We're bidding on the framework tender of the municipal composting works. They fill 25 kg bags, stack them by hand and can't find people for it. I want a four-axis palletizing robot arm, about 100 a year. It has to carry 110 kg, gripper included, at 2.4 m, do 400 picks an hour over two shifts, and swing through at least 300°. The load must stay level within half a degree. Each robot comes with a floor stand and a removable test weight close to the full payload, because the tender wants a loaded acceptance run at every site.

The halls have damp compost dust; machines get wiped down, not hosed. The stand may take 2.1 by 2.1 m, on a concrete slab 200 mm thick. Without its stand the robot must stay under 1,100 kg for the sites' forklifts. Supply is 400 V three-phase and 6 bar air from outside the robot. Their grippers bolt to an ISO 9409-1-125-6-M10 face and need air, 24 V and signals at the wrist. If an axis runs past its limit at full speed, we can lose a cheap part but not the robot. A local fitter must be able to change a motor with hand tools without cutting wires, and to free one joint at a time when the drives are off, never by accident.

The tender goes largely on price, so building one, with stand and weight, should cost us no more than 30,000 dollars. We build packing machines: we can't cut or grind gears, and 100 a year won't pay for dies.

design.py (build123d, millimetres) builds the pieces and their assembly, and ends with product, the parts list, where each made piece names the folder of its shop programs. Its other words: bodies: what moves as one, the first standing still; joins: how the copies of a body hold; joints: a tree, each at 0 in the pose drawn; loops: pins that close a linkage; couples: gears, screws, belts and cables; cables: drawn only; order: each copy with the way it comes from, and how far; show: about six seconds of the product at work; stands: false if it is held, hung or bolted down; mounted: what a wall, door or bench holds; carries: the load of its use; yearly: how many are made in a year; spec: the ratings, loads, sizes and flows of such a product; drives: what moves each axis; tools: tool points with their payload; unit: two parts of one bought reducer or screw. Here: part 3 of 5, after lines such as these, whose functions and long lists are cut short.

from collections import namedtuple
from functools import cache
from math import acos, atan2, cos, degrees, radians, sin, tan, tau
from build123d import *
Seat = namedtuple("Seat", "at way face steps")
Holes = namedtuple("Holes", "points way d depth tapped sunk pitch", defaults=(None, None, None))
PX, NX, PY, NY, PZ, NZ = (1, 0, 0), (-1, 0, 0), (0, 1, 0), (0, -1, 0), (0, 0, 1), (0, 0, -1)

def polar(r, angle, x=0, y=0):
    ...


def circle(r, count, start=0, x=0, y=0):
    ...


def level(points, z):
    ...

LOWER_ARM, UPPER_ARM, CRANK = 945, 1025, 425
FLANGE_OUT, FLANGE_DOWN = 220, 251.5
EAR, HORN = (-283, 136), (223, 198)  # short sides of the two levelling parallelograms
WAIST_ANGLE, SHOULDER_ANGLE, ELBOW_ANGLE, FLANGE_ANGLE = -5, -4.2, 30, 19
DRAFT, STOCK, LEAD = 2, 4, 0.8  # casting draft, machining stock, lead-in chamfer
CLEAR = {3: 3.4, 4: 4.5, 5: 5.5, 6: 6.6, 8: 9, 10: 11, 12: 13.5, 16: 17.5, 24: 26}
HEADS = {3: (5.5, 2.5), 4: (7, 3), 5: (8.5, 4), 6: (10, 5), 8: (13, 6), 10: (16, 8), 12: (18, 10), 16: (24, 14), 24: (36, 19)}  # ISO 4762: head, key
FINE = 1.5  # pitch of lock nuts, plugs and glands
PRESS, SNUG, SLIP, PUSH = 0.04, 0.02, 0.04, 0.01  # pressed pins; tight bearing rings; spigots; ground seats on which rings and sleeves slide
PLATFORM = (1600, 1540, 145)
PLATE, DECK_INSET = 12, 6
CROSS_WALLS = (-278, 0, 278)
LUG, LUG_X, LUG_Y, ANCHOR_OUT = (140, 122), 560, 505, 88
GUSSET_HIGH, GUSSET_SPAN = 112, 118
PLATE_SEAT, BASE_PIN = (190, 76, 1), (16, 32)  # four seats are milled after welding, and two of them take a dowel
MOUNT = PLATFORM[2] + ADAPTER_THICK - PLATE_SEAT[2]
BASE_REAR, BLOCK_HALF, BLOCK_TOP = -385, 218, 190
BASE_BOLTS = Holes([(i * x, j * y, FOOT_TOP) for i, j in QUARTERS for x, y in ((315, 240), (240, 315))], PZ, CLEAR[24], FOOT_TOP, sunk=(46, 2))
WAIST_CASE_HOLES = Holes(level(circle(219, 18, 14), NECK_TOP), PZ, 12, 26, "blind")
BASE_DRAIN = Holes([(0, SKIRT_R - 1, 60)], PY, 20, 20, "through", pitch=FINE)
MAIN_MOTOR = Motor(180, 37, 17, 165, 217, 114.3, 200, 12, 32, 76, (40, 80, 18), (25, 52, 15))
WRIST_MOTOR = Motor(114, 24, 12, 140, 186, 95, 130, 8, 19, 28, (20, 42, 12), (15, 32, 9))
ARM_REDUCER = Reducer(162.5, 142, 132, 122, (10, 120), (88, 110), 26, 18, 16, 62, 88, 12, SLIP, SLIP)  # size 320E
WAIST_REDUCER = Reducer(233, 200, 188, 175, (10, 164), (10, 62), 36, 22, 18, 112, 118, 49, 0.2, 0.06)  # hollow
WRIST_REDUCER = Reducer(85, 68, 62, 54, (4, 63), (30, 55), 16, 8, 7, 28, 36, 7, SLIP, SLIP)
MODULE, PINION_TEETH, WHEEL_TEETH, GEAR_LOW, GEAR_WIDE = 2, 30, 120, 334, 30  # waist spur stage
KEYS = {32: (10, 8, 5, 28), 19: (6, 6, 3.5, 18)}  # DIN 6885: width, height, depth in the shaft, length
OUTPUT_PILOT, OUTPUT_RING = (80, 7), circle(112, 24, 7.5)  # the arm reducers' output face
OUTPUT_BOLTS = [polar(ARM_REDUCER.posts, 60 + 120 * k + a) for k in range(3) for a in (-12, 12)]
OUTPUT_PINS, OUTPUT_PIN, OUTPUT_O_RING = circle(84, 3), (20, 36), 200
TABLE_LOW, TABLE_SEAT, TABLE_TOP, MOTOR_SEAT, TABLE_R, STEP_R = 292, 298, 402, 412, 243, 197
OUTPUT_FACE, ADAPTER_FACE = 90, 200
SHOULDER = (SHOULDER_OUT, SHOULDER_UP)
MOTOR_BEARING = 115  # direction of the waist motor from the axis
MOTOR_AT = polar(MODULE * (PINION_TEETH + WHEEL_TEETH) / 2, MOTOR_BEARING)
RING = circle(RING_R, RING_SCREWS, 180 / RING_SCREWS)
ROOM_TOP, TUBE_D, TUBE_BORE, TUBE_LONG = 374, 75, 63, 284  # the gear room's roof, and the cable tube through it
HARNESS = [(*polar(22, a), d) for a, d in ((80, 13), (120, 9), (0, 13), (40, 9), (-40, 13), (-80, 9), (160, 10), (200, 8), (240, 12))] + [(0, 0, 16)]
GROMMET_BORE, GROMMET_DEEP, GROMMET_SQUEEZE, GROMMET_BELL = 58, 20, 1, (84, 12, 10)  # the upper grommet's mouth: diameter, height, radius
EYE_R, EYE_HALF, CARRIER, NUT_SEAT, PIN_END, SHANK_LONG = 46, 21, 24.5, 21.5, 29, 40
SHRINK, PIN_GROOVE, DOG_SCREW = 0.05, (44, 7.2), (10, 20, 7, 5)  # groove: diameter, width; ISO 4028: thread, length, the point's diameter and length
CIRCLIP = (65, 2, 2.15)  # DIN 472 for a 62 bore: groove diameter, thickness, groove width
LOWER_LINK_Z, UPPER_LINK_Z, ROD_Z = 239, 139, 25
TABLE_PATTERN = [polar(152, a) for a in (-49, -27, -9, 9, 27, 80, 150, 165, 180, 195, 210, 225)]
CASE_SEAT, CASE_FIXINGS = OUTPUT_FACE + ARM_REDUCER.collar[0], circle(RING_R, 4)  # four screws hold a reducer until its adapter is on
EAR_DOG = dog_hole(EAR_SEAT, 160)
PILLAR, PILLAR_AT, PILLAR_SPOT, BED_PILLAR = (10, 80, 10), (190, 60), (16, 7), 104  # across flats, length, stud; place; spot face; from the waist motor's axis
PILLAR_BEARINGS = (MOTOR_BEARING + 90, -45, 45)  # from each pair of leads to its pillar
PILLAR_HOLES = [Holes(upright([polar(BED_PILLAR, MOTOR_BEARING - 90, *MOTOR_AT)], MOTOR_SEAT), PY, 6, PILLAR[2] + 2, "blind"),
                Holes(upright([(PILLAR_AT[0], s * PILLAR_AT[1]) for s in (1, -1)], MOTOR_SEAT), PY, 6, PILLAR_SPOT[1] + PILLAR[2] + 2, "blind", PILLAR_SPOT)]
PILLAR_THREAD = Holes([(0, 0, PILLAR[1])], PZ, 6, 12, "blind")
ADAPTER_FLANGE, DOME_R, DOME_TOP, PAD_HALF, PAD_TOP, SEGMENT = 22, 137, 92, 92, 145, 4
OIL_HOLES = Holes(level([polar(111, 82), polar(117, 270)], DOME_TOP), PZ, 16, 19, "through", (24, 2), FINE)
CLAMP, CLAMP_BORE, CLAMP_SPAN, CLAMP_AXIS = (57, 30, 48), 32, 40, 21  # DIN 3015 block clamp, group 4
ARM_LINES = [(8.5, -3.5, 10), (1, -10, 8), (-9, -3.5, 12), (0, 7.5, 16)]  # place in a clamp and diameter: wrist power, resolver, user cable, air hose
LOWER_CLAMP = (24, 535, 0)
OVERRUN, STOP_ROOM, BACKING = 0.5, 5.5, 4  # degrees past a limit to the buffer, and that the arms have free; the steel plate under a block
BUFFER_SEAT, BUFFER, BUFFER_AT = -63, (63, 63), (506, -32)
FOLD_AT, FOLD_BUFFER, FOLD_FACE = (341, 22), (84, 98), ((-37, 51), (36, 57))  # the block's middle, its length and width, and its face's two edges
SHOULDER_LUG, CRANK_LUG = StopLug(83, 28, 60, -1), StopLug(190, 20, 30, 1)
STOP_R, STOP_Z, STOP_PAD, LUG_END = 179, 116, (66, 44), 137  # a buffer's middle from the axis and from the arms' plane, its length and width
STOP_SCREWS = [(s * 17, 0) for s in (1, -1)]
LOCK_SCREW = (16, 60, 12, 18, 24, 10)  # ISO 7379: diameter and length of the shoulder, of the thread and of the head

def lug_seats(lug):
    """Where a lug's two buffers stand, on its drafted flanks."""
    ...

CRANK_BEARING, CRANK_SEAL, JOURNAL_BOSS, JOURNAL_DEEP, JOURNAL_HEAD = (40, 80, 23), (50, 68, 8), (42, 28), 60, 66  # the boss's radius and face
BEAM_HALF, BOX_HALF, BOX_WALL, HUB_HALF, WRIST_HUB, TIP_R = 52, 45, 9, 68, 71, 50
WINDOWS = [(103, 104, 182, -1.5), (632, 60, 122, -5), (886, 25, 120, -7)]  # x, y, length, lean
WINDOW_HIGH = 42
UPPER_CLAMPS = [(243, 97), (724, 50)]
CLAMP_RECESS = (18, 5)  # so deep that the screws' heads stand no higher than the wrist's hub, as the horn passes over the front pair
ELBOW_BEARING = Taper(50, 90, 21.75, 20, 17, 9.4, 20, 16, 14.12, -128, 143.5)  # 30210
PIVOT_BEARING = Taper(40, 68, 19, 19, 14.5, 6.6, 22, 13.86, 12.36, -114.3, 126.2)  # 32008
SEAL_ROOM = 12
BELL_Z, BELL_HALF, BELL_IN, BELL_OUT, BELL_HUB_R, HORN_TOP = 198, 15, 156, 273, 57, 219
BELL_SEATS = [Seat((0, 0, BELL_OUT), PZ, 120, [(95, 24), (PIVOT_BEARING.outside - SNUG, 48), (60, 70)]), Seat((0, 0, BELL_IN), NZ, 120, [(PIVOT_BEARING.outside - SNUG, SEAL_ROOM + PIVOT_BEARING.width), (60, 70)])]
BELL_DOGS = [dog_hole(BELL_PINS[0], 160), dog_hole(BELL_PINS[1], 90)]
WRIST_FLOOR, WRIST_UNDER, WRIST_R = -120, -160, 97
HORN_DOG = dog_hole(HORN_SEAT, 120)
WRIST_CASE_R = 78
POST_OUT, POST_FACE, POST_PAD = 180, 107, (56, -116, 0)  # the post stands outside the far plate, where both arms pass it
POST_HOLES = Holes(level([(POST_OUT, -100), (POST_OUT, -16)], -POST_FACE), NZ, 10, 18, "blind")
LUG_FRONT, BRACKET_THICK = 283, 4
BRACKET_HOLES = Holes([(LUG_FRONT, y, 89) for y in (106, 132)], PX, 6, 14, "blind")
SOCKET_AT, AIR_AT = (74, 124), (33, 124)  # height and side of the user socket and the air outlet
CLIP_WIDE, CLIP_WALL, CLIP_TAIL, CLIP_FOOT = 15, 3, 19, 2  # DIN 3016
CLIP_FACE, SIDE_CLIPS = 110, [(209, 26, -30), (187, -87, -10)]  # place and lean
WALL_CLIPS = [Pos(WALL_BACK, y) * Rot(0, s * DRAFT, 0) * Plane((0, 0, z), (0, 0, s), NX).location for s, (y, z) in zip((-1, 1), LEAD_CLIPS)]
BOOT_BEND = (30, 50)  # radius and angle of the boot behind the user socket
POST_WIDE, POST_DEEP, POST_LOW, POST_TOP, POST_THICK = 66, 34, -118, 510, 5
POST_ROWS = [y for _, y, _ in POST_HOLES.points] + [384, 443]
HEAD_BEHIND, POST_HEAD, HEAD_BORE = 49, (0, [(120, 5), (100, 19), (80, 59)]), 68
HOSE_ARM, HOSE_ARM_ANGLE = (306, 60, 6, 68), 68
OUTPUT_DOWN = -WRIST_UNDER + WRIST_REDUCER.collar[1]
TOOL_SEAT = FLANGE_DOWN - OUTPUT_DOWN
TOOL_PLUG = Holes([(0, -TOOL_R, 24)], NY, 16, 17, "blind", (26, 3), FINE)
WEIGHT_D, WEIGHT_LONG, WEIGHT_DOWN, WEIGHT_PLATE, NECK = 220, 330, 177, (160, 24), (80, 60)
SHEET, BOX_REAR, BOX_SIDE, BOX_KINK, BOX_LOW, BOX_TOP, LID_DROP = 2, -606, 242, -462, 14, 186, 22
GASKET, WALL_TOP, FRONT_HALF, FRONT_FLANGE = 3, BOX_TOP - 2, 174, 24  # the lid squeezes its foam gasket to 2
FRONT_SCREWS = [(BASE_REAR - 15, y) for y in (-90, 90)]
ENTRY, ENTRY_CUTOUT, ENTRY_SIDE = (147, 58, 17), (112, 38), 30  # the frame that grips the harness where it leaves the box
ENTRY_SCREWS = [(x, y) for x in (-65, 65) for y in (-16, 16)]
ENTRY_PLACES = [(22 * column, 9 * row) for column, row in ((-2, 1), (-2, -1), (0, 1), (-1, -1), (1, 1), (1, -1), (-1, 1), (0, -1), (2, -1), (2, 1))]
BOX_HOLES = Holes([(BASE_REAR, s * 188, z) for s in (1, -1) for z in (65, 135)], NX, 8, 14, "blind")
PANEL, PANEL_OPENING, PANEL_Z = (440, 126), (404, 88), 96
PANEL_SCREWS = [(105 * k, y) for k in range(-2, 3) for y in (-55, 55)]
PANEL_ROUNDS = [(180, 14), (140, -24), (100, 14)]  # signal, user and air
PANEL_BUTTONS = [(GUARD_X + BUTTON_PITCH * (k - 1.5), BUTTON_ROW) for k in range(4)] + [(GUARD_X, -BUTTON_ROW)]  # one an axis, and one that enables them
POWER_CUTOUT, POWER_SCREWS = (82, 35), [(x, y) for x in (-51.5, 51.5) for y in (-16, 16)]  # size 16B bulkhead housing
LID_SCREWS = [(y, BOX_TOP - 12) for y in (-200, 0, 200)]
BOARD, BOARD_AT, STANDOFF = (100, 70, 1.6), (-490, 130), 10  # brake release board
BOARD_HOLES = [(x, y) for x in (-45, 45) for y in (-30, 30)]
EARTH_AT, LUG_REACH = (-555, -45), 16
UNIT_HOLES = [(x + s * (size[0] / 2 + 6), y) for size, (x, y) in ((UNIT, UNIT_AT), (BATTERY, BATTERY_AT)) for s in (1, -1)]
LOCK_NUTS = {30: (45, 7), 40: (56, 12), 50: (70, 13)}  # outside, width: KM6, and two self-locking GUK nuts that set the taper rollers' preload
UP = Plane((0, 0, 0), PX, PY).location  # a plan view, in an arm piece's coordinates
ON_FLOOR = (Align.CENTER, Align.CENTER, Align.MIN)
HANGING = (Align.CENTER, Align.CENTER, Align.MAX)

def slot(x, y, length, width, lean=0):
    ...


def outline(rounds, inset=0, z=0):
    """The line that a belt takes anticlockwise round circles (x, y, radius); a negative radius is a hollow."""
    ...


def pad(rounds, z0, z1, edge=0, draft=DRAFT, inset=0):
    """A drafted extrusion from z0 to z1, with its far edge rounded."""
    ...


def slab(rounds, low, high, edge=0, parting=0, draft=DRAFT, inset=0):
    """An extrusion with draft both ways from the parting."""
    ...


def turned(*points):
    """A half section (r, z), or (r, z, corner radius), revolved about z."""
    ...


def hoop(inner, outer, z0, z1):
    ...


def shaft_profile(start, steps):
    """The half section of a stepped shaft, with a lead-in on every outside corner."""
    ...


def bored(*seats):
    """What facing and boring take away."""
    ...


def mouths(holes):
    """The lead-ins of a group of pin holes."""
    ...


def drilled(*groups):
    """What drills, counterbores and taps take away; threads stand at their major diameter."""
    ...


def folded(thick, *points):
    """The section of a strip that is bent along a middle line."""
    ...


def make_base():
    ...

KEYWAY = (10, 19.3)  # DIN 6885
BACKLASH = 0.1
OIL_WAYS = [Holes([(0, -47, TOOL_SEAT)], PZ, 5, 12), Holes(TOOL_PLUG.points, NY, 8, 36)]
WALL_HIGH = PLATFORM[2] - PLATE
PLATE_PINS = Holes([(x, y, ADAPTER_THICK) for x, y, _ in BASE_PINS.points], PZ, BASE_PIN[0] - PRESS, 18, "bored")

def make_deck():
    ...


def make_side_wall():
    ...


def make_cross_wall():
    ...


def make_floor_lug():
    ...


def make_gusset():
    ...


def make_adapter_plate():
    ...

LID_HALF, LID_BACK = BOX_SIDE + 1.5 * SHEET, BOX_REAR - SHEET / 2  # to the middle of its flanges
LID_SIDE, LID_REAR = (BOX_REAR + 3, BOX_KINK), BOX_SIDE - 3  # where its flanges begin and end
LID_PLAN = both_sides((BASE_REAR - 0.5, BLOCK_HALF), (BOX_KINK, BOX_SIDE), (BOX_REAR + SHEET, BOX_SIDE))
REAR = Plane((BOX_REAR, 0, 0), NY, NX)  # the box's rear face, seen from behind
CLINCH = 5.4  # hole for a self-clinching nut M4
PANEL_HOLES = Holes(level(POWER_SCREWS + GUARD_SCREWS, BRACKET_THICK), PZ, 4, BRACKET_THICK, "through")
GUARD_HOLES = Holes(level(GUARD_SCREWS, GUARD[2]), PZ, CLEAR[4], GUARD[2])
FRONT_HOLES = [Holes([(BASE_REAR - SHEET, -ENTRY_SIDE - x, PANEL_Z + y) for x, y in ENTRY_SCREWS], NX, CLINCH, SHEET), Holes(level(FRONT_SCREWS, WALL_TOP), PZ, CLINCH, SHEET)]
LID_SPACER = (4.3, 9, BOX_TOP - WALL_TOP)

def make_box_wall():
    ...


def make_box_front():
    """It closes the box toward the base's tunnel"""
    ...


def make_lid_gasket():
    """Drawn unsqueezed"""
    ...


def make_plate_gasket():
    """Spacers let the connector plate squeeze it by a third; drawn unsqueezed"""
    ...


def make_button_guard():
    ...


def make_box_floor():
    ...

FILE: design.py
def make_box_lid():
    middle, edge = SHEET / 2, SHEET - LID_DROP
    with BuildPart() as lid:
        with BuildSketch():
            Polygon(*LID_PLAN, align=None)
            with Locations(*FRONT_SCREWS):
                Circle(CLEAR[4] / 2, mode=Mode.SUBTRACT)
        extrude(amount=SHEET)
        for s in (1, -1):
            extrude(Plane.YZ.offset(LID_SIDE[0]) * folded(SHEET, (s * (LID_HALF - 10), middle), (s * LID_HALF, middle), (s * LID_HALF, edge)), LID_SIDE[1] - LID_SIDE[0], dir=PX)
        extrude(Plane.XZ * folded(SHEET, (LID_BACK + 10, middle), (LID_BACK, middle), (LID_BACK, edge)), LID_REAR, dir=PY, both=True)
        with BuildSketch(REAR):
            with Locations(*[(y, z - BOX_TOP) for y, z in LID_SCREWS]):
                Circle(CLEAR[4] / 2)
        extrude(amount=SHEET, mode=Mode.SUBTRACT)
    return lid.part


def make_connector_plate():
    with BuildPart() as plate:
        with BuildSketch():
            RectangleRounded(*PANEL, 5)
            RectangleRounded(*POWER_CUTOUT, 2, mode=Mode.SUBTRACT)
            for points, d in ((PANEL_SCREWS, CLEAR[4]), (PANEL_ROUNDS, 20.4), (PANEL_BUTTONS, 16.2)):
                with Locations(*points):
                    Circle(d / 2, mode=Mode.SUBTRACT)
        extrude(amount=BRACKET_THICK)
        add(drilled(PANEL_HOLES), mode=Mode.SUBTRACT)
    return plate.part


def make_socket_bracket():
    """x toward the side of the links, y up."""
    with BuildPart() as bracket:
        with BuildSketch() as plan:
            Polygon((106, 15), (142, 15), (142, 100), (104, 144), (77, 144), (77, 94), (106, 94), align=None)
            fillet(plan.vertices(), 4)
            with Locations(*[(z, y) for _, y, z in BRACKET_HOLES.points]):
                Circle(CLEAR[6] / 2, mode=Mode.SUBTRACT)
            with Locations(SOCKET_AT[::-1], AIR_AT[::-1]):
                Circle(20.4 / 2, mode=Mode.SUBTRACT)
        extrude(amount=BRACKET_THICK)
    return bracket.part


POST_PLAN = [(s * (POST_WIDE - POST_THICK) / 2, y) for s, y in ((-1, POST_DEEP), (-1, POST_THICK / 2), (1, POST_THICK / 2), (1, POST_DEEP))]


def make_hose_post():
    with BuildPart() as post:
        extrude(Pos(0, 0, POST_LOW) * folded(POST_THICK, *POST_PLAN), POST_TOP - POST_LOW, dir=PZ)
        with BuildSketch(Plane.XZ):
            with Locations(*[(0, height) for height in POST_ROWS]):
                Circle(CLEAR[POST_HOLES.d] / 2)
        extrude(amount=-POST_THICK, mode=Mode.SUBTRACT)
    return post.part


HOSE_ARM_PATH = [(HEAD_BORE / 2 + 4, -HOSE_ARM[2] / 2), (HOSE_ARM[0] - HOSE_ARM[2] / 2, -HOSE_ARM[2] / 2), (HOSE_ARM[0] - HOSE_ARM[2] / 2, -HOSE_ARM[3] - 10)]
HOSE_CLAMP = (-14, -48)
HOLDER_HOLES = Holes([(HOSE_ARM[0], HOSE_CLAMP[0], HOSE_CLAMP[1] + s * CLAMP_SPAN / 2) for s in (1, -1)], PX, CLEAR[6], HOSE_ARM[2])


def make_hose_arm():
    with BuildPart() as arm:
        extrude(Plane.XZ * folded(HOSE_ARM[2], *HOSE_ARM_PATH), HOSE_ARM[1] / 2, dir=PY, both=True)
        add(drilled(HOLDER_HOLES), mode=Mode.SUBTRACT)
    return arm.part


def make_brake_board():
    with BuildPart() as board:
        with BuildSketch():
            Rectangle(*BOARD[:2])
            with Locations(*BOARD_HOLES):
                Circle(3.2 / 2, mode=Mode.SUBTRACT)
        extrude(amount=BOARD[2])
    return board.part


# ======== Bought units

# Servo motors: the flange's face on z = 0
CAP_FIXINGS = {MAIN_MOTOR: (circle(88, 4, 66), 5), WRIST_MOTOR: (circle(54.5, 4, 66), 4)}
# A cap and its two glands belong to the harness. Under it the leads end in keyed plugs, so that a motor is changed without undoing a core
LEADS = {MAIN_MOTOR: ((-16, 13, 28), (16, 9, 14)), WRIST_MOTOR: ((-12, 10, 20), (12, 8, 14))}  # power and resolver: place, cable, width of the plug
LEAD_RISE, PLUG, SOCKET_FACE, SOCKET_DEEP = 28, (14, 26), 29, 9


def cap_threads(m):
    points, d = CAP_FIXINGS[m]
    return Holes(level(points, m.body), PZ, d, 12, "blind")


def octagon(side, flat):
    a, b = side / 2, flat
    return Face(Wire.make_polygon([(a, -b), (a, b), (b, a), (-b, a), (-a, b), (-a, -b), (-b, -a), (b, -a)]))


def motor_levels(m):
    """Radius of the stator's bore, its two ends, and the back of the rear shield."""
    shield = m.body - m.side / 6
    return 0.4 * m.side, m.front[2] + 10, shield - m.rear[2] - 3, shield


def make_motor_housing(m):
    bore, front, rear, shield = motor_levels(m)
    with BuildPart() as housing:
        extrude(octagon(m.side, 0.41 * m.side), m.flange)
        extrude(octagon(m.side - 6, m.flat - 2), m.body)
        Cylinder((m.spigot - SLIP) / 2, 4, align=HANGING)
        for radius, z0, z1 in ((m.front[0] / 2 + 0.5, -4, front), (m.front[1] / 2, 6, front), (bore, front, rear), (m.rear[1] / 2, rear, shield), (bore, shield, m.body)):
            with Locations((0, 0, z0)):
                Cylinder(radius, z1 - z0, align=ON_FLOOR, mode=Mode.SUBTRACT)
        add(hoop(m.spigot / 2 + 2, m.spigot / 2 + 6.2, -1, 2.4), mode=Mode.SUBTRACT)  # O-ring groove
        add(drilled(Holes(level(circle(m.circle / 2, 4, 45), 0), NZ, CLEAR[m.screw], m.flange)), mode=Mode.SUBTRACT)
        add(drilled(cap_threads(m)), mode=Mode.SUBTRACT)
        if m is MAIN_MOTOR:  # boss for a lifting eye, on a corner flat
            with Locations(Plane((*polar((m.side / 2 + m.flat - 5) / 2 ** 0.5, 45), m.body - 16), z_dir=(1, 1, 0))):
                add(hoop(4, 9, -1, 2))
    return housing.part


def make_motor_stator(m):
    bore, front, rear, _ = motor_levels(m)
    return turned((0.68 * bore, front + 2, 3), (0.93 * bore, front + 2, 3), (0.93 * bore, front + 14), (bore, front + 14), (bore, rear - 14), (0.93 * bore, rear - 14), (0.93 * bore, rear - 2, 3),
                  (0.68 * bore, rear - 2, 3), (0.68 * bore, rear - 14), (0.62 * bore, rear - 14), (0.62 * bore, front + 14), (0.68 * bore, front + 14))


def make_motor_rotor(m):
    bore, front, rear, shield = motor_levels(m)
    wide, high, deep, long = KEYS[m.shaft]
    steps = [(m.shaft - SNUG, GEAR_WIDE - 1 - m.reach if m is MAIN_MOTOR else -4), (m.front[0] - SLIP, front + 14), (1.2 * bore, rear - 14), (m.rear[0] - SLIP, m.body), (12, m.body + 20)]
    with BuildPart() as rotor:
        add(turned(*shaft_profile(-m.reach, steps)))
        with BuildSketch(Plane.YZ.offset(m.shaft / 2 - deep)):  # its key, DIN 6885
            with Locations((0, 1 + long / 2 - m.reach)):
                SlotOverall(long - 2, wide - SNUG, rotation=90)
        extrude(amount=high)
        add(drilled(shaft_end(m)), mode=Mode.SUBTRACT)
    return rotor.part


def shaft_end(m):
    return Holes([(0, 0, -m.reach)], NZ, 10 if m is MAIN_MOTOR else 6, 22 if m is MAIN_MOTOR else 14, "blind")


def make_ball_bearing(bore, outside, width):
    """Both rings and the shields as one"""
    with BuildPart() as bearing:
        add(hoop(bore / 2, outside / 2, 0, width))
        add([hoop(0.35 * bore + 0.15 * outside, 0.15 * bore + 0.35 * outside, z - 0.8, z + 0.8) for z in (0, width)], mode=Mode.SUBTRACT)
    return bearing.part


def make_motor_brake(m):
    bore, _, _, shield = motor_levels(m)
    with BuildPart() as brake:
        add(hoop(m.rear[0] / 2 + 0.2, bore - 3, shield, m.body))
        add(hoop(0.7 * bore, bore, m.body - 8, m.body - 4), mode=Mode.SUBTRACT)
    return brake.part


def make_resolver():
    return turned((6.2, 0), (27, 0), (27, 4), (24, 4), (24, 18), (6.2, 18))


def make_motor_cap(m):
    with BuildPart() as cap:
        extrude(Pos(0, 0, m.body) * octagon(m.side, m.flat), m.length - m.body)
        fillet(cap.edges().group_by(Axis.Z)[-1] + cap.edges().filter_by(Axis.Z), 3)
        with Locations((0, 0, m.length - 5)):
            Cylinder(0.43 * m.side, m.length, align=HANGING, mode=Mode.SUBTRACT)
        add(drilled(gland_holes(m), cap_holes(m)), mode=Mode.SUBTRACT)
    return cap.part


def cap_holes(m):
    points, d = CAP_FIXINGS[m]
    return Holes(level(points, m.length), PZ, CLEAR[d], m.length - m.body, sunk=(2 * d, d + 1))


def gland_holes(m):
    return Holes([(x, -m.side / 2, m.body + LEAD_RISE) for x, _, _ in LEADS[m]], NY, 20 if m is MAIN_MOTOR else 16, 18, "through", pitch=FINE)


def make_gland(m, k):
    """Drawn tightened on its cable."""
    d = gland_holes(m).d
    return make_fitting(-8, [(d, 0), (d + 1, d + 4)], LEADS[m][k][1], (d + 4, 0, d / 2 + 4))


def make_plug(wide):
    """Its nose points to +y; one cut corner is its key. Contacts and latch are left out"""
    with BuildPart() as plug:
        Box(wide, PLUG[1], PLUG[0], align=(Align.CENTER, Align.MAX, Align.CENTER))
        chamfer(plug.edges().filter_by(Axis.Y).group_by(Axis.Z)[-1].sort_by(Axis.X)[0], 4)
        chamfer(plug.edges().group_by(Axis.Y)[-1], LEAD)
    return plug.part


def plug_place(m, k):
    return Pos(LEADS[m][k][0], SOCKET_FACE + SOCKET_DEEP, m.body + LEAD_RISE)


def make_motor_socket(m):
    x, _, wide = LEADS[m][0]
    with BuildPart() as socket:
        with Locations((0, SOCKET_FACE, m.body)):
            Box(2 * abs(x) + wide + 4, SOCKET_DEEP + 3, LEAD_RISE + 10, align=(Align.CENTER, Align.MIN, Align.MIN))
        add([plug_place(m, k) * make_plug(lead[2]) for k, lead in enumerate(LEADS[m])], mode=Mode.SUBTRACT)
    return socket.part


# Cycloidal reducers: the output's face on z = 0, the body toward +z. Lobes, pins and teeth are left out
ECCENTRIC = 1.5
REDUCER_HOLES = {
    ARM_REDUCER: (Holes(level(RING, 110), PZ, CLEAR[12], 22), Holes(level(circle(112, 24, 7.5), 0), NZ, 10, 20, "blind")),
    WAIST_REDUCER: (Holes([(x, -y, 10) for x, y, _ in WAIST_CASE_HOLES.points], NZ, CLEAR[12], 52, sunk=(36, 22)), Holes([(x, -y, 0) for x, y in TABLE_PATTERN], NZ, 16, 28, "blind")),
    WRIST_REDUCER: (Holes(level(circle(WRIST_CASE_R, 8, 22.5), 55), PZ, CLEAR[6], 25), Holes(level(circle(30, 8, 22.5), 0), NZ, 8, 13, "through")),
}
THROUGH_BOLTS, BOLT_WASHER = Holes(level(OUTPUT_BOLTS, 104), PZ, CLEAR[16], 104), (17, 30, 3)
WAIST_BORE = 125
DRAIN_PORT = Holes(level([OIL_WAYS[0].points[0][:2]], 0), NZ, 5, 24, sunk=(9.4, 1.2))  # with the seat of an O-ring
OIL_BEARING = 16
OIL_PORT = Holes([(*polar(WAIST_REDUCER.flange, OIL_BEARING), 49)], (*polar(1, OIL_BEARING), 0), 16, 14, "through", (24, 1), FINE)
PORT_WAY = Holes([(*polar(222, OIL_BEARING), 49)], (*polar(cos(radians(30)), OIL_BEARING), sin(radians(30))), 6, 42)  # on to the oil room, above the main bearing
SUMP_PORT = Holes([(0, -120, WAIST_REDUCER.case[1])], PZ, 16, 10, "through", pitch=FINE)  # in the floor
CASE_SCREWS = Holes(level(CASE_FIXINGS, ARM_REDUCER.collar[1]), PZ, CLEAR[8], 22, sunk=(14, 9))
OUTPUT_PIN_HOLES = Holes(level(OUTPUT_PINS, 0), NZ, OUTPUT_PIN[0], 18, "reamed")


def reducer_levels(r):
    """Where the first disc, the second bearing, the back of the carrier and the spur gears' back lie."""
    disc = r.plate + r.bearing + 1
    second = disc + 2 * r.disc + 3
    back = second + r.bearing + r.bearing // 3
    return disc, second, back, back + r.disc + 2


def make_reducer_case(r):
    disc, second, _, _ = reducer_levels(r)
    with BuildPart() as case:
        add(hoop(r.race, r.spigot - r.play / 2, *r.case))
        add(hoop(r.race, r.flange, *r.collar))
        add(hoop(r.output + 2, r.race + 1, disc - 1, second))  # pin ring
        if r is WAIST_REDUCER:
            add(hoop(95 / 2, r.race + 1, r.case[1] - 10, r.case[1]))
            add(drilled(OIL_PORT, SUMP_PORT), mode=Mode.SUBTRACT)
            add(drilled(PORT_WAY), mode=Mode.SUBTRACT)
        else:
            add(hoop(r.spigot - 2.4, r.spigot + 1, r.collar[1] + 2, r.collar[1] + 6), mode=Mode.SUBTRACT)  # O-ring groove
        if r is ARM_REDUCER:
            add(drilled(CASE_SCREWS), mode=Mode.SUBTRACT)
        add(drilled(REDUCER_HOLES[r][0]), mode=Mode.SUBTRACT)
    return case.part


def carrier_posts(r, grow=0):
    wide = 0.26 * r.output
    return [Face(outline(slot(*polar(r.posts * cos(radians(12)), a), 0.42 * r.posts + wide, wide, a + 90), -grow)) for a in (60, 180, 300)]


def make_reducer_output(r):
    disc, second, back, _ = reducer_levels(r)
    seat = r.output - r.bearing / 2 - SLIP / 2
    with BuildPart() as output:
        Cylinder(r.output - r.pilot / 2, r.plate, align=ON_FLOOR)
        Cylinder(seat, disc - 1, align=ON_FLOOR)
        for post in carrier_posts(r):
            extrude(post, back, dir=PZ)
        with Locations((0, 0, second)):
            Cylinder(seat, back - second, align=ON_FLOOR)
        add(hoop(seat - 1, r.output - 1, second + r.bearing, back))
        with Locations((0, 0, r.plate)):
            Cylinder(r.pinion + 3, back, align=ON_FLOOR, mode=Mode.SUBTRACT)
            with PolarLocations(r.cranks, 3):
                Cylinder(r.disc, back, align=ON_FLOOR, mode=Mode.SUBTRACT)
        if r is ARM_REDUCER:
            Cylinder((OUTPUT_PILOT[0] - SLIP) / 2, OUTPUT_PILOT[1] - 1, align=HANGING)
            add(hoop(OUTPUT_O_RING / 2 - 1.1, OUTPUT_O_RING / 2 + 3.1, -1, 2.4), mode=Mode.SUBTRACT)  # O-ring groove, round the bolts
            add(drilled(THROUGH_BOLTS, OUTPUT_PIN_HOLES), mode=Mode.SUBTRACT)
            add(bored(*mouths(OUTPUT_PIN_HOLES)), mode=Mode.SUBTRACT)
        if r is WAIST_REDUCER:
            Hole(WAIST_BORE / 2)
            add(hoop(135, 139.2, -1, 2.4), mode=Mode.SUBTRACT)  # O-ring groove
        if r is WRIST_REDUCER:
            add(drilled(DRAIN_PORT), mode=Mode.SUBTRACT)
        add(drilled(REDUCER_HOLES[r][1]), mode=Mode.SUBTRACT)
    return output.part


def make_main_bearing(r):
    return make_ball_bearing(2 * r.output - r.bearing, 2 * r.race, r.bearing)


def make_cycloid_set(r):
    """Two cycloid discs on three eccentric shafts with their spur gears."""
    disc, _, back, top = reducer_levels(r)
    with BuildPart() as gears:
        with Locations((ECCENTRIC, 0, disc), (-ECCENTRIC, 0, disc + r.disc + 2)):
            Cylinder(r.output, r.disc, align=ON_FLOOR)
        for window in carrier_posts(r, 2 * ECCENTRIC):
            extrude(window, back, dir=PZ, mode=Mode.SUBTRACT)
        Cylinder(r.pinion + 5, back, align=ON_FLOOR, mode=Mode.SUBTRACT)
        with Locations((0, 0, top)), PolarLocations(r.cranks, 3):
            Cylinder(r.disc, top - r.plate, align=HANGING)
            Cylinder(r.cranks - r.pinion - 1, r.disc, align=HANGING)
    return gears.part


def make_input_gear(r, m, face):
    """It sits on the motor's shaft, in the motor's coordinates; the reducer's output is at z = -face."""
    wide, high, deep, long = KEYS[m.shaft]
    tip = reducer_levels(r)[2] + 2 - face
    with BuildPart() as gear:
        add(turned(*shaft_profile(tip, [(2 * r.pinion, -m.reach - 5), (m.shaft + 16, long + 2 - m.reach)])))
        with Locations((0, 0, -m.reach)):
            Cylinder(m.shaft / 2, m.reach, align=ON_FLOOR, mode=Mode.SUBTRACT)
            Box(m.shaft / 2 + high - deep + 0.3, wide, m.reach, align=(Align.MIN, Align.CENTER, Align.MIN), mode=Mode.SUBTRACT)
        split(bisect_by=Plane.XY.offset(long - m.reach), keep=Keep.BOTTOM)
        Cylinder(CLEAR[shaft_end(m).d] / 2, 2 * face, mode=Mode.SUBTRACT)
    return gear.part


def gear_outline(teeth):
    """Involute teeth of 20 degrees, with a tooth on +x."""
    pitch = MODULE * teeth / 2
    base, root, tip = pitch * cos(radians(20)), pitch - 1.25 * MODULE, pitch + MODULE
    roll = lambda r: degrees(tan(acos(base / r)) - acos(base / r))
    half = lambda r: 90 / teeth - degrees(BACKLASH / 2 / pitch) + roll(pitch) - roll(max(r, base))
    radii, edges = [root + (tip - root) * k / 5 for k in range(6)], []
    for middle in (360 * k / teeth for k in range(teeth)):
        up, down = ([Vector(polar(r, middle + s * half(r))) for r in radii] for s in (-1, 1))
        edges += [Edge.make_spline(up), Edge.make_three_point_arc(up[-1], polar(tip, middle), down[-1]), Edge.make_spline(down[::-1])]
        edges.append(Edge.make_three_point_arc(down[0], polar(root, middle + 180 / teeth), polar(root, middle + 360 / teeth - half(root))))
    return Face(Wire(edges))


def make_waist_pinion():
    """The waist reducer's input gear, case-hardened and ground as a pair with its centre gear"""
    with BuildPart() as pinion:
        extrude(gear_outline(PINION_TEETH), GEAR_WIDE, dir=PZ)
        add(bored(Seat((0, 0, GEAR_WIDE), PZ, 0, [(MAIN_MOTOR.shaft, GEAR_WIDE + 1)])), mode=Mode.SUBTRACT)
        with Locations((KEYWAY[1] / 2, 0, 0)):
            Box(KEYWAY[1], KEYWAY[0], 3 * GEAR_WIDE, mode=Mode.SUBTRACT)
    return pinion.part


def make_centre_gear():
    """The waist reducer's hollow input; heights from the mounting face."""
    low = TABLE_SEAT - reducer_levels(WAIST_REDUCER)[3]
    with BuildPart() as gear:
        extrude(Pos(0, 0, GEAR_LOW + 3) * gear_outline(WHEEL_TEETH), GEAR_WIDE - 4, dir=PZ)
        add(turned((0, low), (WAIST_REDUCER.pinion, low), (WAIST_REDUCER.pinion, low + 19), (50 - SLIP / 2, low + 19), (50 - SLIP / 2, TABLE_SEAT), (54, TABLE_SEAT), (54, GEAR_LOW + 4), (0, GEAR_LOW + 4)))
        Cylinder(TUBE_D / 2 + 2.5, 2 * MOTOR_SEAT, mode=Mode.SUBTRACT)
    return gear.part


def make_taper_cup(b):
    slope = tan(radians(b.angle))
    return turned((0.04 - b.apex * slope, 0), (b.outside / 2, 0, 1), (b.outside / 2, b.cup), (0.04 + (b.cup - b.apex) * slope, b.cup))


def make_taper_cone(b):
    """The inner ring, with its set of rollers as one cone"""
    slope, low, high = tan(radians(b.angle)), b.width - 0.87 * b.cone, b.width - 0.19 * b.cone
    small, large = (low - b.apex) * slope, (high - b.apex) * slope
    return turned((b.bore / 2, b.width - b.cone), (small - 0.85 * b.roller, b.width - b.cone), (small - 0.85 * b.roller, low), (small, low), (large, high), (large - 0.6 * b.roller, high), (large - 0.6 * b.roller, b.width), (b.bore / 2, b.width, 1))


def race_radius(bore, outside):
    return round(0.1 * bore + 0.4 * outside)


def make_spherical_outer(bore, outside, width):
    with BuildPart() as ring:
        Cylinder(outside / 2, width)
        chamfer(ring.edges().filter_by(GeomType.CIRCLE), 0.6)
        Sphere(race_radius(bore, outside), mode=Mode.SUBTRACT)
    return ring.part


def make_spherical_inner(bore, outside, width):
    """The inner ring, with its two rows of rollers as one"""
    with BuildPart() as ring:
        Sphere(race_radius(bore, outside) - SLIP / 2)
        Cylinder(outside / 2, width - 3, mode=Mode.INTERSECT)
        Cylinder(bore / 2 + 5, width)
        add(hoop(bore / 2 + 6, outside / 2, -0.8, 0.8), mode=Mode.SUBTRACT)
        Hole(bore / 2)
    return ring.part


def make_seal(bore, outside, width):
    """A lip seal; its lip is drawn a few tenths into the shaft."""
    r, h = bore / 2, (outside - bore) / 2
    return turned(*[(r + a * h, b * width) for a, b in ((0.2, 0), (1, 0), (1, 1), (0.75, 1), (0.75, 0.3), (0.35, 0.3), (0.35, 0.92), (0.2, 0.92), (-0.07, 0.72), (-0.07, 0.6), (0.2, 0.25))])


def make_end_cover(d, width):
    return turned((0, 0), (d / 2, 0, 1), (d / 2, -width), (d / 2 - 3, -width), (d / 2 - 3, -2.5), (0, -2.5))


def make_o_ring(bore, cord):
    with BuildPart() as ring:
        Torus((bore + cord) / 2, cord / 2)
    return ring.part


def make_circlip():
    with BuildPart() as clip:
        with BuildSketch():
            Circle(CIRCLIP[0] / 2)
            with Locations((1, 0)):
                Circle(28, mode=Mode.SUBTRACT)
            with Locations((30, 0)):
                Rectangle(12, 12, mode=Mode.SUBTRACT)
        extrude(amount=CIRCLIP[1])
    return clip.part


def make_lock_nut(d):
    outside, width = LOCK_NUTS[d]
    with BuildPart() as nut:
        add(turned((d / 2, 0), (outside / 2 - 3.5, 0), (outside / 2, 2), (outside / 2, width), (d / 2, width)))
        with PolarLocations(outside / 2, 4):
            Box(5, 6, 3 * width, mode=Mode.SUBTRACT)
    return nut.part


def make_cap_screw(d, length):
    head, key = HEADS[d]
    with BuildPart() as screw:
        add(turned((0, -length), (d / 2 - 0.5, -length), (d / 2, 0.5 - length), (d / 2, 0), (head / 2, 0), (head / 2, 0.9 * d), (head / 2 - 0.1 * d, d), (0, d)))
        with BuildSketch(Plane.XY.offset(d)):
            RegularPolygon(key / 2, 6, major_radius=False)
        extrude(amount=-0.55 * d, mode=Mode.SUBTRACT)
    return screw.part


def make_countersunk_screw(d, length):
    with BuildPart() as screw:
        add(turned((0, -length), (d / 2 - 0.8, -length), (d / 2, 0.8 - length), (d / 2, -0.62 * d), (1.12 * d, 0), (0, 0)))
        with BuildSketch():
            RegularPolygon(2.5, 6, major_radius=False)
        extrude(amount=-3.5, mode=Mode.SUBTRACT)
    return screw.part


def make_dog_screw():
    """Its point ends on z = 0."""
    d, length, point, long = DOG_SCREW
    with BuildPart() as screw:
        add(turned(*shaft_profile(0, [(point, long), (d, length)])))
        with BuildSketch(Plane.XY.offset(length)):
            RegularPolygon(d / 4, 6, major_radius=False)
        extrude(amount=-6, mode=Mode.SUBTRACT)
    return screw.part


def make_lock_screw():
    """A shoulder screw; its head begins at z = 0."""
    shoulder, long, d, reach, *head = LOCK_SCREW
    with BuildPart() as screw:
        add(turned(*shaft_profile(-long - reach, [(d, -long), (shoulder, 0), head])))
        with BuildSketch(Plane.XY.offset(head[1])):
            RegularPolygon(4, 6, major_radius=False)
        extrude(amount=-6, mode=Mode.SUBTRACT)
    return screw.part


def make_washer(bore, outside, thick):
    return hoop(bore / 2, outside / 2, 0, thick)


def make_nut(d, across, high):
    with BuildPart() as nut:
        with BuildSketch():
            RegularPolygon(across / 2, 6, major_radius=False)
            Circle(d / 2, mode=Mode.SUBTRACT)
        extrude(amount=high)
    return nut.part


def make_clinch_nut():
    return turned((2, -0.9), (CLINCH / 2, -0.9), (CLINCH / 2, 0), (3.95, 0), (3.95, 2), (2, 2))


def make_rod(d, length):
    return turned(*shaft_profile(0, [(d, length)]))


def make_oil_plug():
    with BuildPart() as plug:
        add(turned(*shaft_profile(-12, [(16, 0), (21, 3)])))
        with BuildSketch(Plane.XY.offset(3)):
            RegularPolygon(4, 6, major_radius=False)
        extrude(amount=-7.5, mode=Mode.SUBTRACT)
    return plug.part


def make_taper_plug():
    """DIN 906; it seals on its taper thread, which is drawn straight"""
    with BuildPart() as plug:
        add(turned(*shaft_profile(-10, [(12, 0)])))
        with BuildSketch():
            RegularPolygon(3, 6, major_radius=False)
        extrude(amount=-5, mode=Mode.SUBTRACT)
    return plug.part


def make_tube_grommet():
    """A collared rubber lining for the cable tube's lower mouth."""
    with BuildPart() as grommet:
        add(turned(*shaft_profile(-GROMMET_DEEP, [(TUBE_BORE - 0.1, 0), (TUBE_D - 3, 3)])))
        Hole(GROMMET_BORE / 2)
    return grommet.part


def make_harness_grommet():
    """It lines the upper mouth. The lines turn freely in its bore, and fan out over its bell"""
    with BuildPart() as grommet:
        add(turned(*shaft_profile(-GROMMET_DEEP, [(TUBE_BORE + GROMMET_SQUEEZE, 0), GROMMET_BELL[:2]])))
        Hole(GROMMET_BORE / 2)
        fillet(grommet.faces().sort_by(Axis.Z)[-1].inner_wires().edges(), GROMMET_BELL[2])
    return grommet.part


def make_lead_pillar():
    across, long, stud = PILLAR
    with BuildPart() as pillar:
        with BuildSketch():
            RegularPolygon(across / 2, 6, major_radius=False)
        extrude(amount=long)
        Cylinder(PILLAR_THREAD.d / 2, stud, align=HANGING)
        add(drilled(PILLAR_THREAD), mode=Mode.SUBTRACT)
    return pillar.part


def make_ring_lug():
    with BuildPart() as lug:
        with BuildSketch():
            Circle(5.5)
            Rectangle(LUG_REACH, 5, align=(Align.MIN, Align.CENTER))
            Circle(3.25, mode=Mode.SUBTRACT)
        extrude(amount=1)
        with Locations((LUG_REACH - 3.5, 0, 3.2)):
            Cylinder(3, 7, rotation=(0, 90, 0))
    return lug.part


def make_fitting(start, steps, bore, hexagon=None, port=0):
    """A turned fitting whose shoulder bears at z = 0; hexagon is (across, from, high), port the depth of an M16 thread in its end."""
    with BuildPart() as fitting:
        add(turned(*shaft_profile(start, steps)))
        if hexagon:
            with BuildSketch(Plane.XY.offset(hexagon[1])):
                RegularPolygon(hexagon[0] / 2, 6, major_radius=False)
            extrude(amount=hexagon[2])
        if bore:
            Hole(bore / 2)
        if port:
            with Locations((0, 0, steps[-1][1])):
                Hole(16 / 2, port)
    return fitting.part


def make_hose_elbow():
    with BuildPart() as elbow:
        with BuildLine(Plane.YZ):
            FilletPolyline((0, 4), (0, 26), (26, 26), radius=11)
        with BuildSketch(Plane.XY.offset(4)):
            Circle(10)
            Circle(5, mode=Mode.SUBTRACT)
        sweep()
        add(hoop(5, 8, -9, 0))
        add(make_nut(10, 21, 5))
    return elbow.part


def make_hose_clip():
    """The band with the hose under it, and its worm"""
    with BuildPart() as clip:
        Cylinder(9, 9)
        with Locations((0, 11.5, 0)):
            Cylinder(4, 20, rotation=(0, 90, 0))
        Hole(6)
    return clip.part


def make_cable_boot():
    """It lies on the socket's back shell from z = 0 up, and bends the cable down."""
    radius, angle = BOOT_BEND
    with BuildPart() as boot:
        for sizes, mode in (((12, 11, 7.5), Mode.ADD), ((9.55, 8.5, 6), Mode.SUBTRACT)):
            for k, r in enumerate(sizes):
                with BuildSketch(Pos(0, -radius) * Rot(-k * angle / 2, 0, 0) * Pos(0, radius)):
                    Circle(r)
            loft(mode=mode)
        add(hoop(9.55, 12, 0, 19))
    return boot.part


def make_cap_strap():
    with BuildPart() as strap:
        with BuildSketch():
            with Locations((0, -13)):
                SlotOverall(64, 38, rotation=90)
                SlotOverall(59, 33, rotation=90, mode=Mode.SUBTRACT)
            Circle(20)
            Circle(16.5, mode=Mode.SUBTRACT)
        extrude(amount=5)
    return strap.part


def make_block_clamp():
    """Its back lies on z = 0, its bore runs along y, and its top plate is tapped."""
    with BuildPart() as clamp:
        Box(*CLAMP, align=ON_FLOOR)
        fillet(clamp.edges().filter_by(Axis.Z), 4)
        with Locations((0, 0, CLAMP_AXIS)):
            Cylinder(CLAMP_BORE / 2, CLAMP[1], rotation=(90, 0, 0), mode=Mode.SUBTRACT)
        with GridLocations(CLAMP_SPAN, 0, 2, 1):
            Cylinder(3, CLAMP[2], align=ON_FLOOR, mode=Mode.SUBTRACT)
            Cylinder(CLEAR[6] / 2, 38, align=ON_FLOOR, mode=Mode.SUBTRACT)
    return clamp.part

def make_clamp_insert():
    with BuildPart() as insert:
        with BuildSketch(Plane.XZ):
            Circle(CLAMP_BORE / 2 + 0.3)
            for across, side, d in ARM_LINES:
                with Locations((-across, side)):
                    Circle(d / 2, mode=Mode.SUBTRACT)
            Circle(6, mode=Mode.SUBTRACT)
        extrude(amount=CLAMP[1] / 2, both=True)
    return insert.part


def make_line_clip(d):
    """Band and rubber lining as one, drawn shut on the line, which runs along y; the tail lies on z = 0 toward +x"""
    r = d / 2 + CLIP_WALL
    with BuildPart() as clip:
        with BuildSketch():
            Rectangle(CLIP_TAIL, HEADS[6][0] + 2, align=(Align.MIN, Align.CENTER))
            with Locations((CLIP_TAIL, 0)):
                Circle(HEADS[6][0] / 2 + 1)
                Circle(CLEAR[6] / 2, mode=Mode.SUBTRACT)
        extrude(amount=CLIP_FOOT)
        with Locations(Plane.XZ * Pos(0, r)):
            add(hoop(d / 2, r, -CLIP_WIDE / 2, CLIP_WIDE / 2))
    return clip.part


def make_edge_guard():
    """A U-section strip that lines the window by which the lines leave the upper arm"""
    x, y, long, lean = WINDOWS[-1]
    window, outside, gap, wall, lip = slot(x, y, long, WINDOW_HIGH, lean), ROD_Z - BOX_HALF, 12, 2, 4
    with BuildPart() as guard:
        add(slab(window, outside - wall, outside + gap + wall, parting=outside, draft=0, inset=-lip))
        add(pad(window, outside, outside + gap, draft=0, inset=-2 * lip) - pad(window, outside, outside + gap, draft=0, inset=0.1), mode=Mode.SUBTRACT)
        add(pad(window, outside - wall, outside + gap + wall, draft=0, inset=wall), mode=Mode.SUBTRACT)
        fillet(guard.edges(Select.LAST).filter_by(Plane.XY), wall)
    return guard.part


def make_wear_tape():
    """It is stuck round the bare part of the upper arm's tip, on which the lines lie when their loop is paid out"""
    ends = [(TIP_R - (ROD_Z - z) * tan(radians(DRAFT)), z) for z in (1 - WRIST_HUB, ROD_Z - BOX_HALF - 2)]
    return turned(*ends, *[(r + 1, z) for r, z in ends[::-1]])


def make_cable_tie():
    """Drawn tight round a main motor's two cables, which lie side by side along x; its tail is cut off."""
    (_, power, _), (_, resolver, _) = LEADS[MAIN_MOTOR]
    pair = [(-resolver / 2, 0, power / 2), (power / 2, 0, resolver / 2)]
    with BuildPart() as tie:
        with BuildSketch():
            add(Face(outline(pair, -1)))
            with Locations((0, power / 2 + 1)):
                Rectangle(6, 5)
            add(Face(outline(pair, 0.3)), mode=Mode.SUBTRACT)
        extrude(amount=2.4, both=True)
    return tie.part


def make_cable_entry():
    """The frame and its ten slit rubber inserts as one"""
    with BuildPart() as frame:
        with BuildSketch():
            RectangleRounded(*ENTRY[:2], 5)
            with Locations(*ENTRY_SCREWS):
                Circle(CLEAR[4] / 2, mode=Mode.SUBTRACT)
            for place, (_, _, d) in zip(ENTRY_PLACES, HARNESS):
                with Locations(place):
                    Circle(d / 2, mode=Mode.SUBTRACT)
        extrude(amount=ENTRY[2])
    return frame.part


def make_buffer_plate(size, screws):
    with BuildPart() as plate:
        with BuildSketch():
            RectangleRounded(*size, 4)
            with Locations(*screws):
                Circle(CLEAR[6] / 2, mode=Mode.SUBTRACT)
        extrude(amount=BACKING)
    return plate.part


def make_block_buffer(size, face, screws):
    """It is bonded to its plate; face gives the place and height of its two outer edges."""
    with BuildPart() as block:
        with BuildSketch(Plane.XZ):
            Polygon((-size[0] / 2, BACKING), (size[0] / 2, BACKING), *face[::-1], align=None)
        extrude(amount=size[1] / 2, both=True)
        fillet(block.edges().filter_by_position(Axis.Z, BACKING + 1, 100), 4)
        with Locations(*screws):
            Hole(HEADS[6][0] / 2 + 0.5)
    return block.part


def make_stop_buffer(lug):
    return make_block_buffer(STOP_PAD, [(s * STOP_PAD[0] / 2, lug.high) for s in (-1, 1)], STOP_SCREWS)


def make_hose_holder():
    with BuildPart() as holder:
        add(make_block_clamp())
        with Locations((0, 0, CLAMP_AXIS)):
            Box(CLAMP_BORE - 8, CLAMP[1], CLAMP[2], align=ON_FLOOR, mode=Mode.SUBTRACT)
    return holder.part


def make_power_socket():
    with BuildPart() as socket:
        Box(113, 43, 4, align=ON_FLOOR)
        Box(93, 43, 29, align=ON_FLOOR)
        fillet(socket.edges().filter_by(Axis.Z), 1.5)
        Box(78, 34, 16, align=HANGING)
        with Locations((0, 0, 29)):
            Box(84, 35, 14, align=HANGING, mode=Mode.SUBTRACT)
        add(drilled(Holes(level(POWER_SCREWS, 4), PZ, CLEAR[4], 4)), mode=Mode.SUBTRACT)
    return socket.part


def make_flanged_unit(long, wide, high):
    with BuildPart() as unit:
        Box(long, wide, high, align=ON_FLOOR)
        fillet(unit.edges().filter_by(Axis.Z), 3)
        Box(long + 24, 20, 2, align=ON_FLOOR)
        with GridLocations(long + 12, 0, 2, 1):
            Hole(CLEAR[4] / 2)
    return unit.part


# ======== Where everything stands

OVER = Rot(180, 0, 0)
ground = Rot(0, 0, -WAIST_ANGLE)
base = ground * Pos(0, 0, MOUNT)
waist = Pos(0, 0, MOUNT)
table = waist * Rot(90, 0, 0)
ELBOW = polar(LOWER_ARM, 90 - SHOULDER_ANGLE, *SHOULDER)
shoulder, elbow = table * Pos(*SHOULDER), table * Pos(*ELBOW)
wrist = table * Pos(*polar(UPPER_ARM, -ELBOW_ANGLE, *ELBOW))
lower_arm = shoulder * Rot(0, 0, -SHOULDER_ANGLE)
crank = shoulder * Rot(0, 0, -ELBOW_ANGLE)
upper_arm = elbow * Rot(0, 0, -ELBOW_ANGLE)
push_rod = crank * Pos(-CRANK, 0, ROD_Z) * Rot(0, 0, ELBOW_ANGLE + 90 - SHOULDER_ANGLE)
lower_link = shoulder * Pos(*EAR, LOWER_LINK_Z) * Rot(0, 0, 90 - SHOULDER_ANGLE)
upper_link = elbow * Pos(*HORN, UPPER_LINK_Z) * Rot(0, 0, -ELBOW_ANGLE)
flange_axis = wrist * UP * Pos(FLANGE_OUT, 0)
tool = flange_axis * Pos(0, 0, -FLANGE_DOWN) * Rot(0, 0, FLANGE_ANGLE)
weight = tool * Pos(0, 0, -WEIGHT_DOWN) * Rot(90, 0, 0)

# Link pivots: ear, bell crank rear, bell crank top, horn, then the push rod's two forks
pivots = [shoulder * Pos(*EAR, LOWER_LINK_Z), elbow * Pos(*EAR, LOWER_LINK_Z), elbow * Pos(*HORN, UPPER_LINK_Z) * OVER, wrist * Pos(*HORN, UPPER_LINK_Z), crank * Pos(-CRANK, 0, ROD_Z), upper_arm * Pos(-CRANK, 0, ROD_Z)]
both_ways = [Location(), OVER]
hub = upper_arm * Pos(0, 0, ROD_Z)
elbow_bearings = [hub * way * Pos(0, 0, HUB_HALF - SEAL_ROOM - ELBOW_BEARING.width) for way in both_ways]
pivot_bearings = [wrist * way * Pos(0, 0, WRIST_HUB - SEAL_ROOM - PIVOT_BEARING.width) for way in both_ways]
pivot_bearings += [elbow * Pos(0, 0, BELL_OUT - BELL_SEATS[0].steps[1][1]), elbow * Pos(0, 0, BELL_IN + SEAL_ROOM + PIVOT_BEARING.width) * OVER]

# The shoulder drive lies on the far cheek, the elbow drive on the near one
sides = [shoulder * Rot(0, 180, 0), shoulder]
arm_cases = [side * Pos(0, 0, OUTPUT_FACE) for side in sides]
arm_outputs = [lower_arm * Rot(0, 180, 0) * Pos(0, 0, OUTPUT_FACE), crank * Pos(0, 0, OUTPUT_FACE)]
adapters = [side * Pos(0, 0, ADAPTER_FACE) for side in sides]
motors = [waist * Pos(*MOTOR_AT, MOTOR_SEAT) * Rot(0, 0, MOTOR_BEARING + 90)] + [adapter * Pos(0, 0, PAD_TOP) for adapter in adapters]
waist_rotor = waist * Pos(*MOTOR_AT, MOTOR_SEAT) * Rot(0, 0, MOTOR_BEARING + 180)
wrist_motor = flange_axis * Pos(0, 0, WRIST_FLOOR) * Rot(0, 0, -90)
waist_case, waist_output = base * Pos(0, 0, TABLE_SEAT) * OVER, waist * Pos(0, 0, TABLE_SEAT) * OVER
wrist_case, wrist_output = flange_axis * Pos(0, 0, -OUTPUT_DOWN), tool * Pos(0, 0, TOOL_SEAT)
ARM_STACK, WRIST_STACK = ADAPTER_FACE + PAD_TOP - OUTPUT_FACE, OUTPUT_DOWN + WRIST_FLOOR

lugs = [ground * Rot(0, 0, a) * Pos(out / 2, s * along) for a, out, along in ((0, PLATFORM[0], LUG_Y), (90, PLATFORM[1], LUG_X), (180, PLATFORM[0], LUG_Y), (270, PLATFORM[1], LUG_X)) for s in (1, -1)]
panel = base * REAR.location * Pos(0, PANEL_Z, LID_SPACER[2])
panel_face = panel * Pos(0, 0, BRACKET_THICK)
entry = base * Plane((BASE_REAR - SHEET, -ENTRY_SIDE, PANEL_Z), NY, NX).location
bracket = wrist * Plane((LUG_FRONT + BRACKET_THICK, 0, 0), PZ, NX).location
outlets = [panel_face * Pos(*p) for p in PANEL_ROUNDS] + [bracket * Pos(*p[::-1]) * Rot(0, 180, 0) for p in (SOCKET_AT, AIR_AT)]
boot = outlets[3] * Pos(0, 0, -34)
boot_mouth = boot * Pos(0, -BOOT_BEND[0]) * Rot(-BOOT_BEND[1], 0, 0) * Pos(0, BOOT_BEND[0])
post = wrist * UP * Pos(POST_OUT, POST_FACE)
post_top = post * Pos(0, HEAD_BEHIND, POST_TOP)
hose_arm = post_top * Rot(0, 0, HOSE_ARM_ANGLE)
clamps = [lower_arm * Pos(LOWER_CLAMP)] + [upper_arm * Pos(*p, ROD_Z + BOX_HALF - BOX_WALL) * OVER * Rot(0, 0, 90) for p in UPPER_CLAMPS]
clamps.append(hose_arm * Plane((HOSE_ARM[0], *HOSE_CLAMP), PZ, PX).location)
CLAMP_GRIPS = (8, *[BOX_WALL - CLAMP_RECESS[1] for _ in UPPER_CLAMPS], HOSE_ARM[2])
line_clips = [wrist * clip for clip in WALL_CLIPS] + [wrist * Pos(x, y, CLIP_FACE) * Rot(0, 0, 180 + lean) for x, y, lean in SIDE_CLIPS]
lead_ties = [[table * Plane((x - 40 * (s < 0), y, s * z), PX, (0, rise, s)).location for x, y, z, rise in ((274, 468, 275, 0.05), (278, 484, 372, 0.3), (272, 538, 480, 0.9))] for s in (-1, 1)]
fold_seat = lower_arm * Plane((BUFFER_SEAT, *FOLD_AT), PY, NX).location
shoulder_stops, crank_stops = [lower_arm * seat for seat in lug_seats(SHOULDER_LUG)], [crank * seat for seat in lug_seats(CRANK_LUG)]
crank_bearing = shoulder * Pos(0, 0, JOURNAL_HEAD - CRANK_BEARING[2] / 2)


def seated(frame, holes, rise=0):
    """The places of the screws in a group of holes, so far above the counterbore's floor, or above the mouth if there is none."""
    return [frame * Plane(p, z_dir=holes.way).location * Pos(0, 0, rise - (holes.sunk[1] if holes.sunk else 0)) for p in holes.points]


def placed(piece, places):
    return [place * piece for place in places]


def main_bearings(r, cases):
    return placed(make_main_bearing(r), [case * Pos(0, 0, z) for case in cases for z in (r.plate, reducer_levels(r)[1])])


def output_seals(r, cases):
    return placed(make_seal(2 * r.output, 2 * r.race, 10), [case * Pos(0, 0, r.case[0] + 1) for case in cases])


plugs = [seated(adapter, OIL_HOLES)[0] for adapter in adapters] + seated(tool, TOOL_PLUG)
dogs = [seated(frame, holes, PIN_GROOVE[0] / 2 - EYE_R)[0] for frame, holes in zip((table, elbow, elbow, wrist), (EAR_DOG, *BELL_DOGS, HORN_DOG))]
pillars = [seat for holes in PILLAR_HOLES for seat in seated(table, holes)]
clip_seats = [Pos(pillar.position) * Pos(0, 0, PILLAR[1] + CLIP_FOOT) * Rot(0, 0, bearing) for pillar, bearing in zip(pillars, PILLAR_BEARINGS)]
lead_clips = [[seat * Pos(-CLIP_TAIL, 0) * way for seat in clip_seats] for way in both_ways[::-1]]  # back to back: the power cable below, the resolver cable above
sump, drain = base * Pos(0, -SUMP_PORT.points[0][1], TABLE_SEAT - WAIST_REDUCER.case[1]) * Rot(0, 180, 0), seated(base, BASE_DRAIN)[0]

if __name__ == "__main__":
    assembly = Compound(children=[
        ground * Pos(0, 0, WALL_HIGH) * make_deck(),  # Deck-1
        *placed(make_side_wall(), [ground * Rot(0, 0, a) * Pos(0, PLATFORM[1] / 2, WALL_HIGH / 2) * Rot(90, 0, 0) for a in (0, 180)]),  # Side wall
        *placed(make_cross_wall(), [ground * Plane((x - PLATE / 2, 0, WALL_HIGH / 2), PY, PX).location for x in ((PLATFORM[0] - PLATE) / 2, (PLATE - PLATFORM[0]) / 2, *CROSS_WALLS)]),  # Cross wall
        *placed(make_floor_lug(), lugs),  # Floor lug
        *placed(make_gusset(), [lug * Pos(0, (s * GUSSET_SPAN + PLATE) / 2, PLATE) * Rot(90, 0, 0) for lug in lugs for s in (1, -1)]),  # Gusset
        ground * Pos(0, 0, PLATFORM[2]) * make_adapter_plate(),  # Adapter plate-1
        *placed(make_rod(16, 45), [lug * Pos(ANCHOR_OUT, 0) for lug in lugs]),  # Anchor stud
        *placed(make_washer(17, 30, 3), [lug * Pos(ANCHOR_OUT, 0, PLATE) for lug in lugs]),  # Anchor washer
        *placed(make_nut(16, 24, 14.8), [lug * Pos(ANCHOR_OUT, 0, PLATE + 3) for lug in lugs]),  # Anchor nut

        base * make_base(),  # Base-1
        *placed(make_rod(*BASE_PIN), seated(ground * Pos(0, 0, PLATFORM[2]), PLATE_PINS, 1 - PLATE_PINS.depth)),  # Base dowel
        *placed(make_washer(25, 44, 4), seated(base, BASE_BOLTS)),  # Base washer
        *placed(make_cap_screw(24, 70), seated(base, BASE_BOLTS, 4)),  # Base bolt
        base * make_box_wall(),  # Box wall-1
        base * make_box_front(),  # Box front-1
        entry * make_cable_entry(),  # Cable entry-1
        *placed(make_cap_screw(4, 25), [entry * Pos(*p, ENTRY[2]) for p in ENTRY_SCREWS]),  # Entry screw
        base * Pos(0, 0, BOX_TOP - GASKET) * make_lid_gasket(),  # Lid gasket-1
        *placed(make_washer(*LID_SPACER), seated(base, FRONT_HOLES[1])),  # Lid spacer
        base * Pos(0, 0, BOX_LOW - SHEET) * make_box_floor(),  # Box floor-1
        base * Pos(0, 0, BOX_TOP) * make_box_lid(),  # Box lid-1
        panel * make_connector_plate(),  # Connector plate-1
        panel * Pos(0, 0, -GASKET) * make_plate_gasket(),  # Plate gasket-1
        *placed(make_washer(*LID_SPACER), [panel * Pos(*p) * OVER for p in PANEL_SCREWS]),  # Plate spacer
        *placed(make_cap_screw(4, 12), [panel_face * Pos(*p) for p in PANEL_SCREWS]),  # Plate screw
        *placed(make_cap_screw(8, 12), seated(base, BOX_HOLES, SHEET)),  # Box screw
        *placed(make_cap_screw(4, 8), [panel_face * Pos(*p, 4) for p in POWER_SCREWS] + seated(base, FRONT_HOLES[1], LID_SPACER[2] + SHEET)),  # Panel screw
        *placed(make_cap_screw(4, 6), [base * REAR.location * Pos(*p, SHEET) for p in LID_SCREWS] + [base * Pos(*p, BOX_LOW + 2) for p in UNIT_HOLES]),  # Sheet screw
        panel_face * make_power_socket(),  # Power socket-1
        *placed(make_fitting(-34, [(19, -14), (20, 0), (21, 16)], 0, (25, 0, 4)), [outlets[k] for k in (0, 1, 3)]),  # Signal socket
        *placed(make_fitting(-48, [(12, -30), (18, -14), (20, 0), (22, 14)], 9, (24, 0, 6), 11), [outlets[k] for k in (2, 4)]),  # Air bulkhead
        *placed(make_nut(20, 24, 3), [outlet * Pos(0, 0, -BRACKET_THICK) * OVER for outlet in outlets]),  # Bulkhead nut
        *placed(make_fitting(-30, [(14, -15), (16, 0), (18, 2), (12, 3)], 0), [panel_face * Pos(*p) for p in PANEL_BUTTONS]),  # Brake button
        *placed(make_nut(16, 19, 2.5), [panel * Pos(*p) * OVER for p in PANEL_BUTTONS]),  # Button nut
        panel_face * make_button_guard(),  # Button guard-1
        *placed(make_cap_screw(4, 16), seated(panel_face, GUARD_HOLES)),  # Guard screw
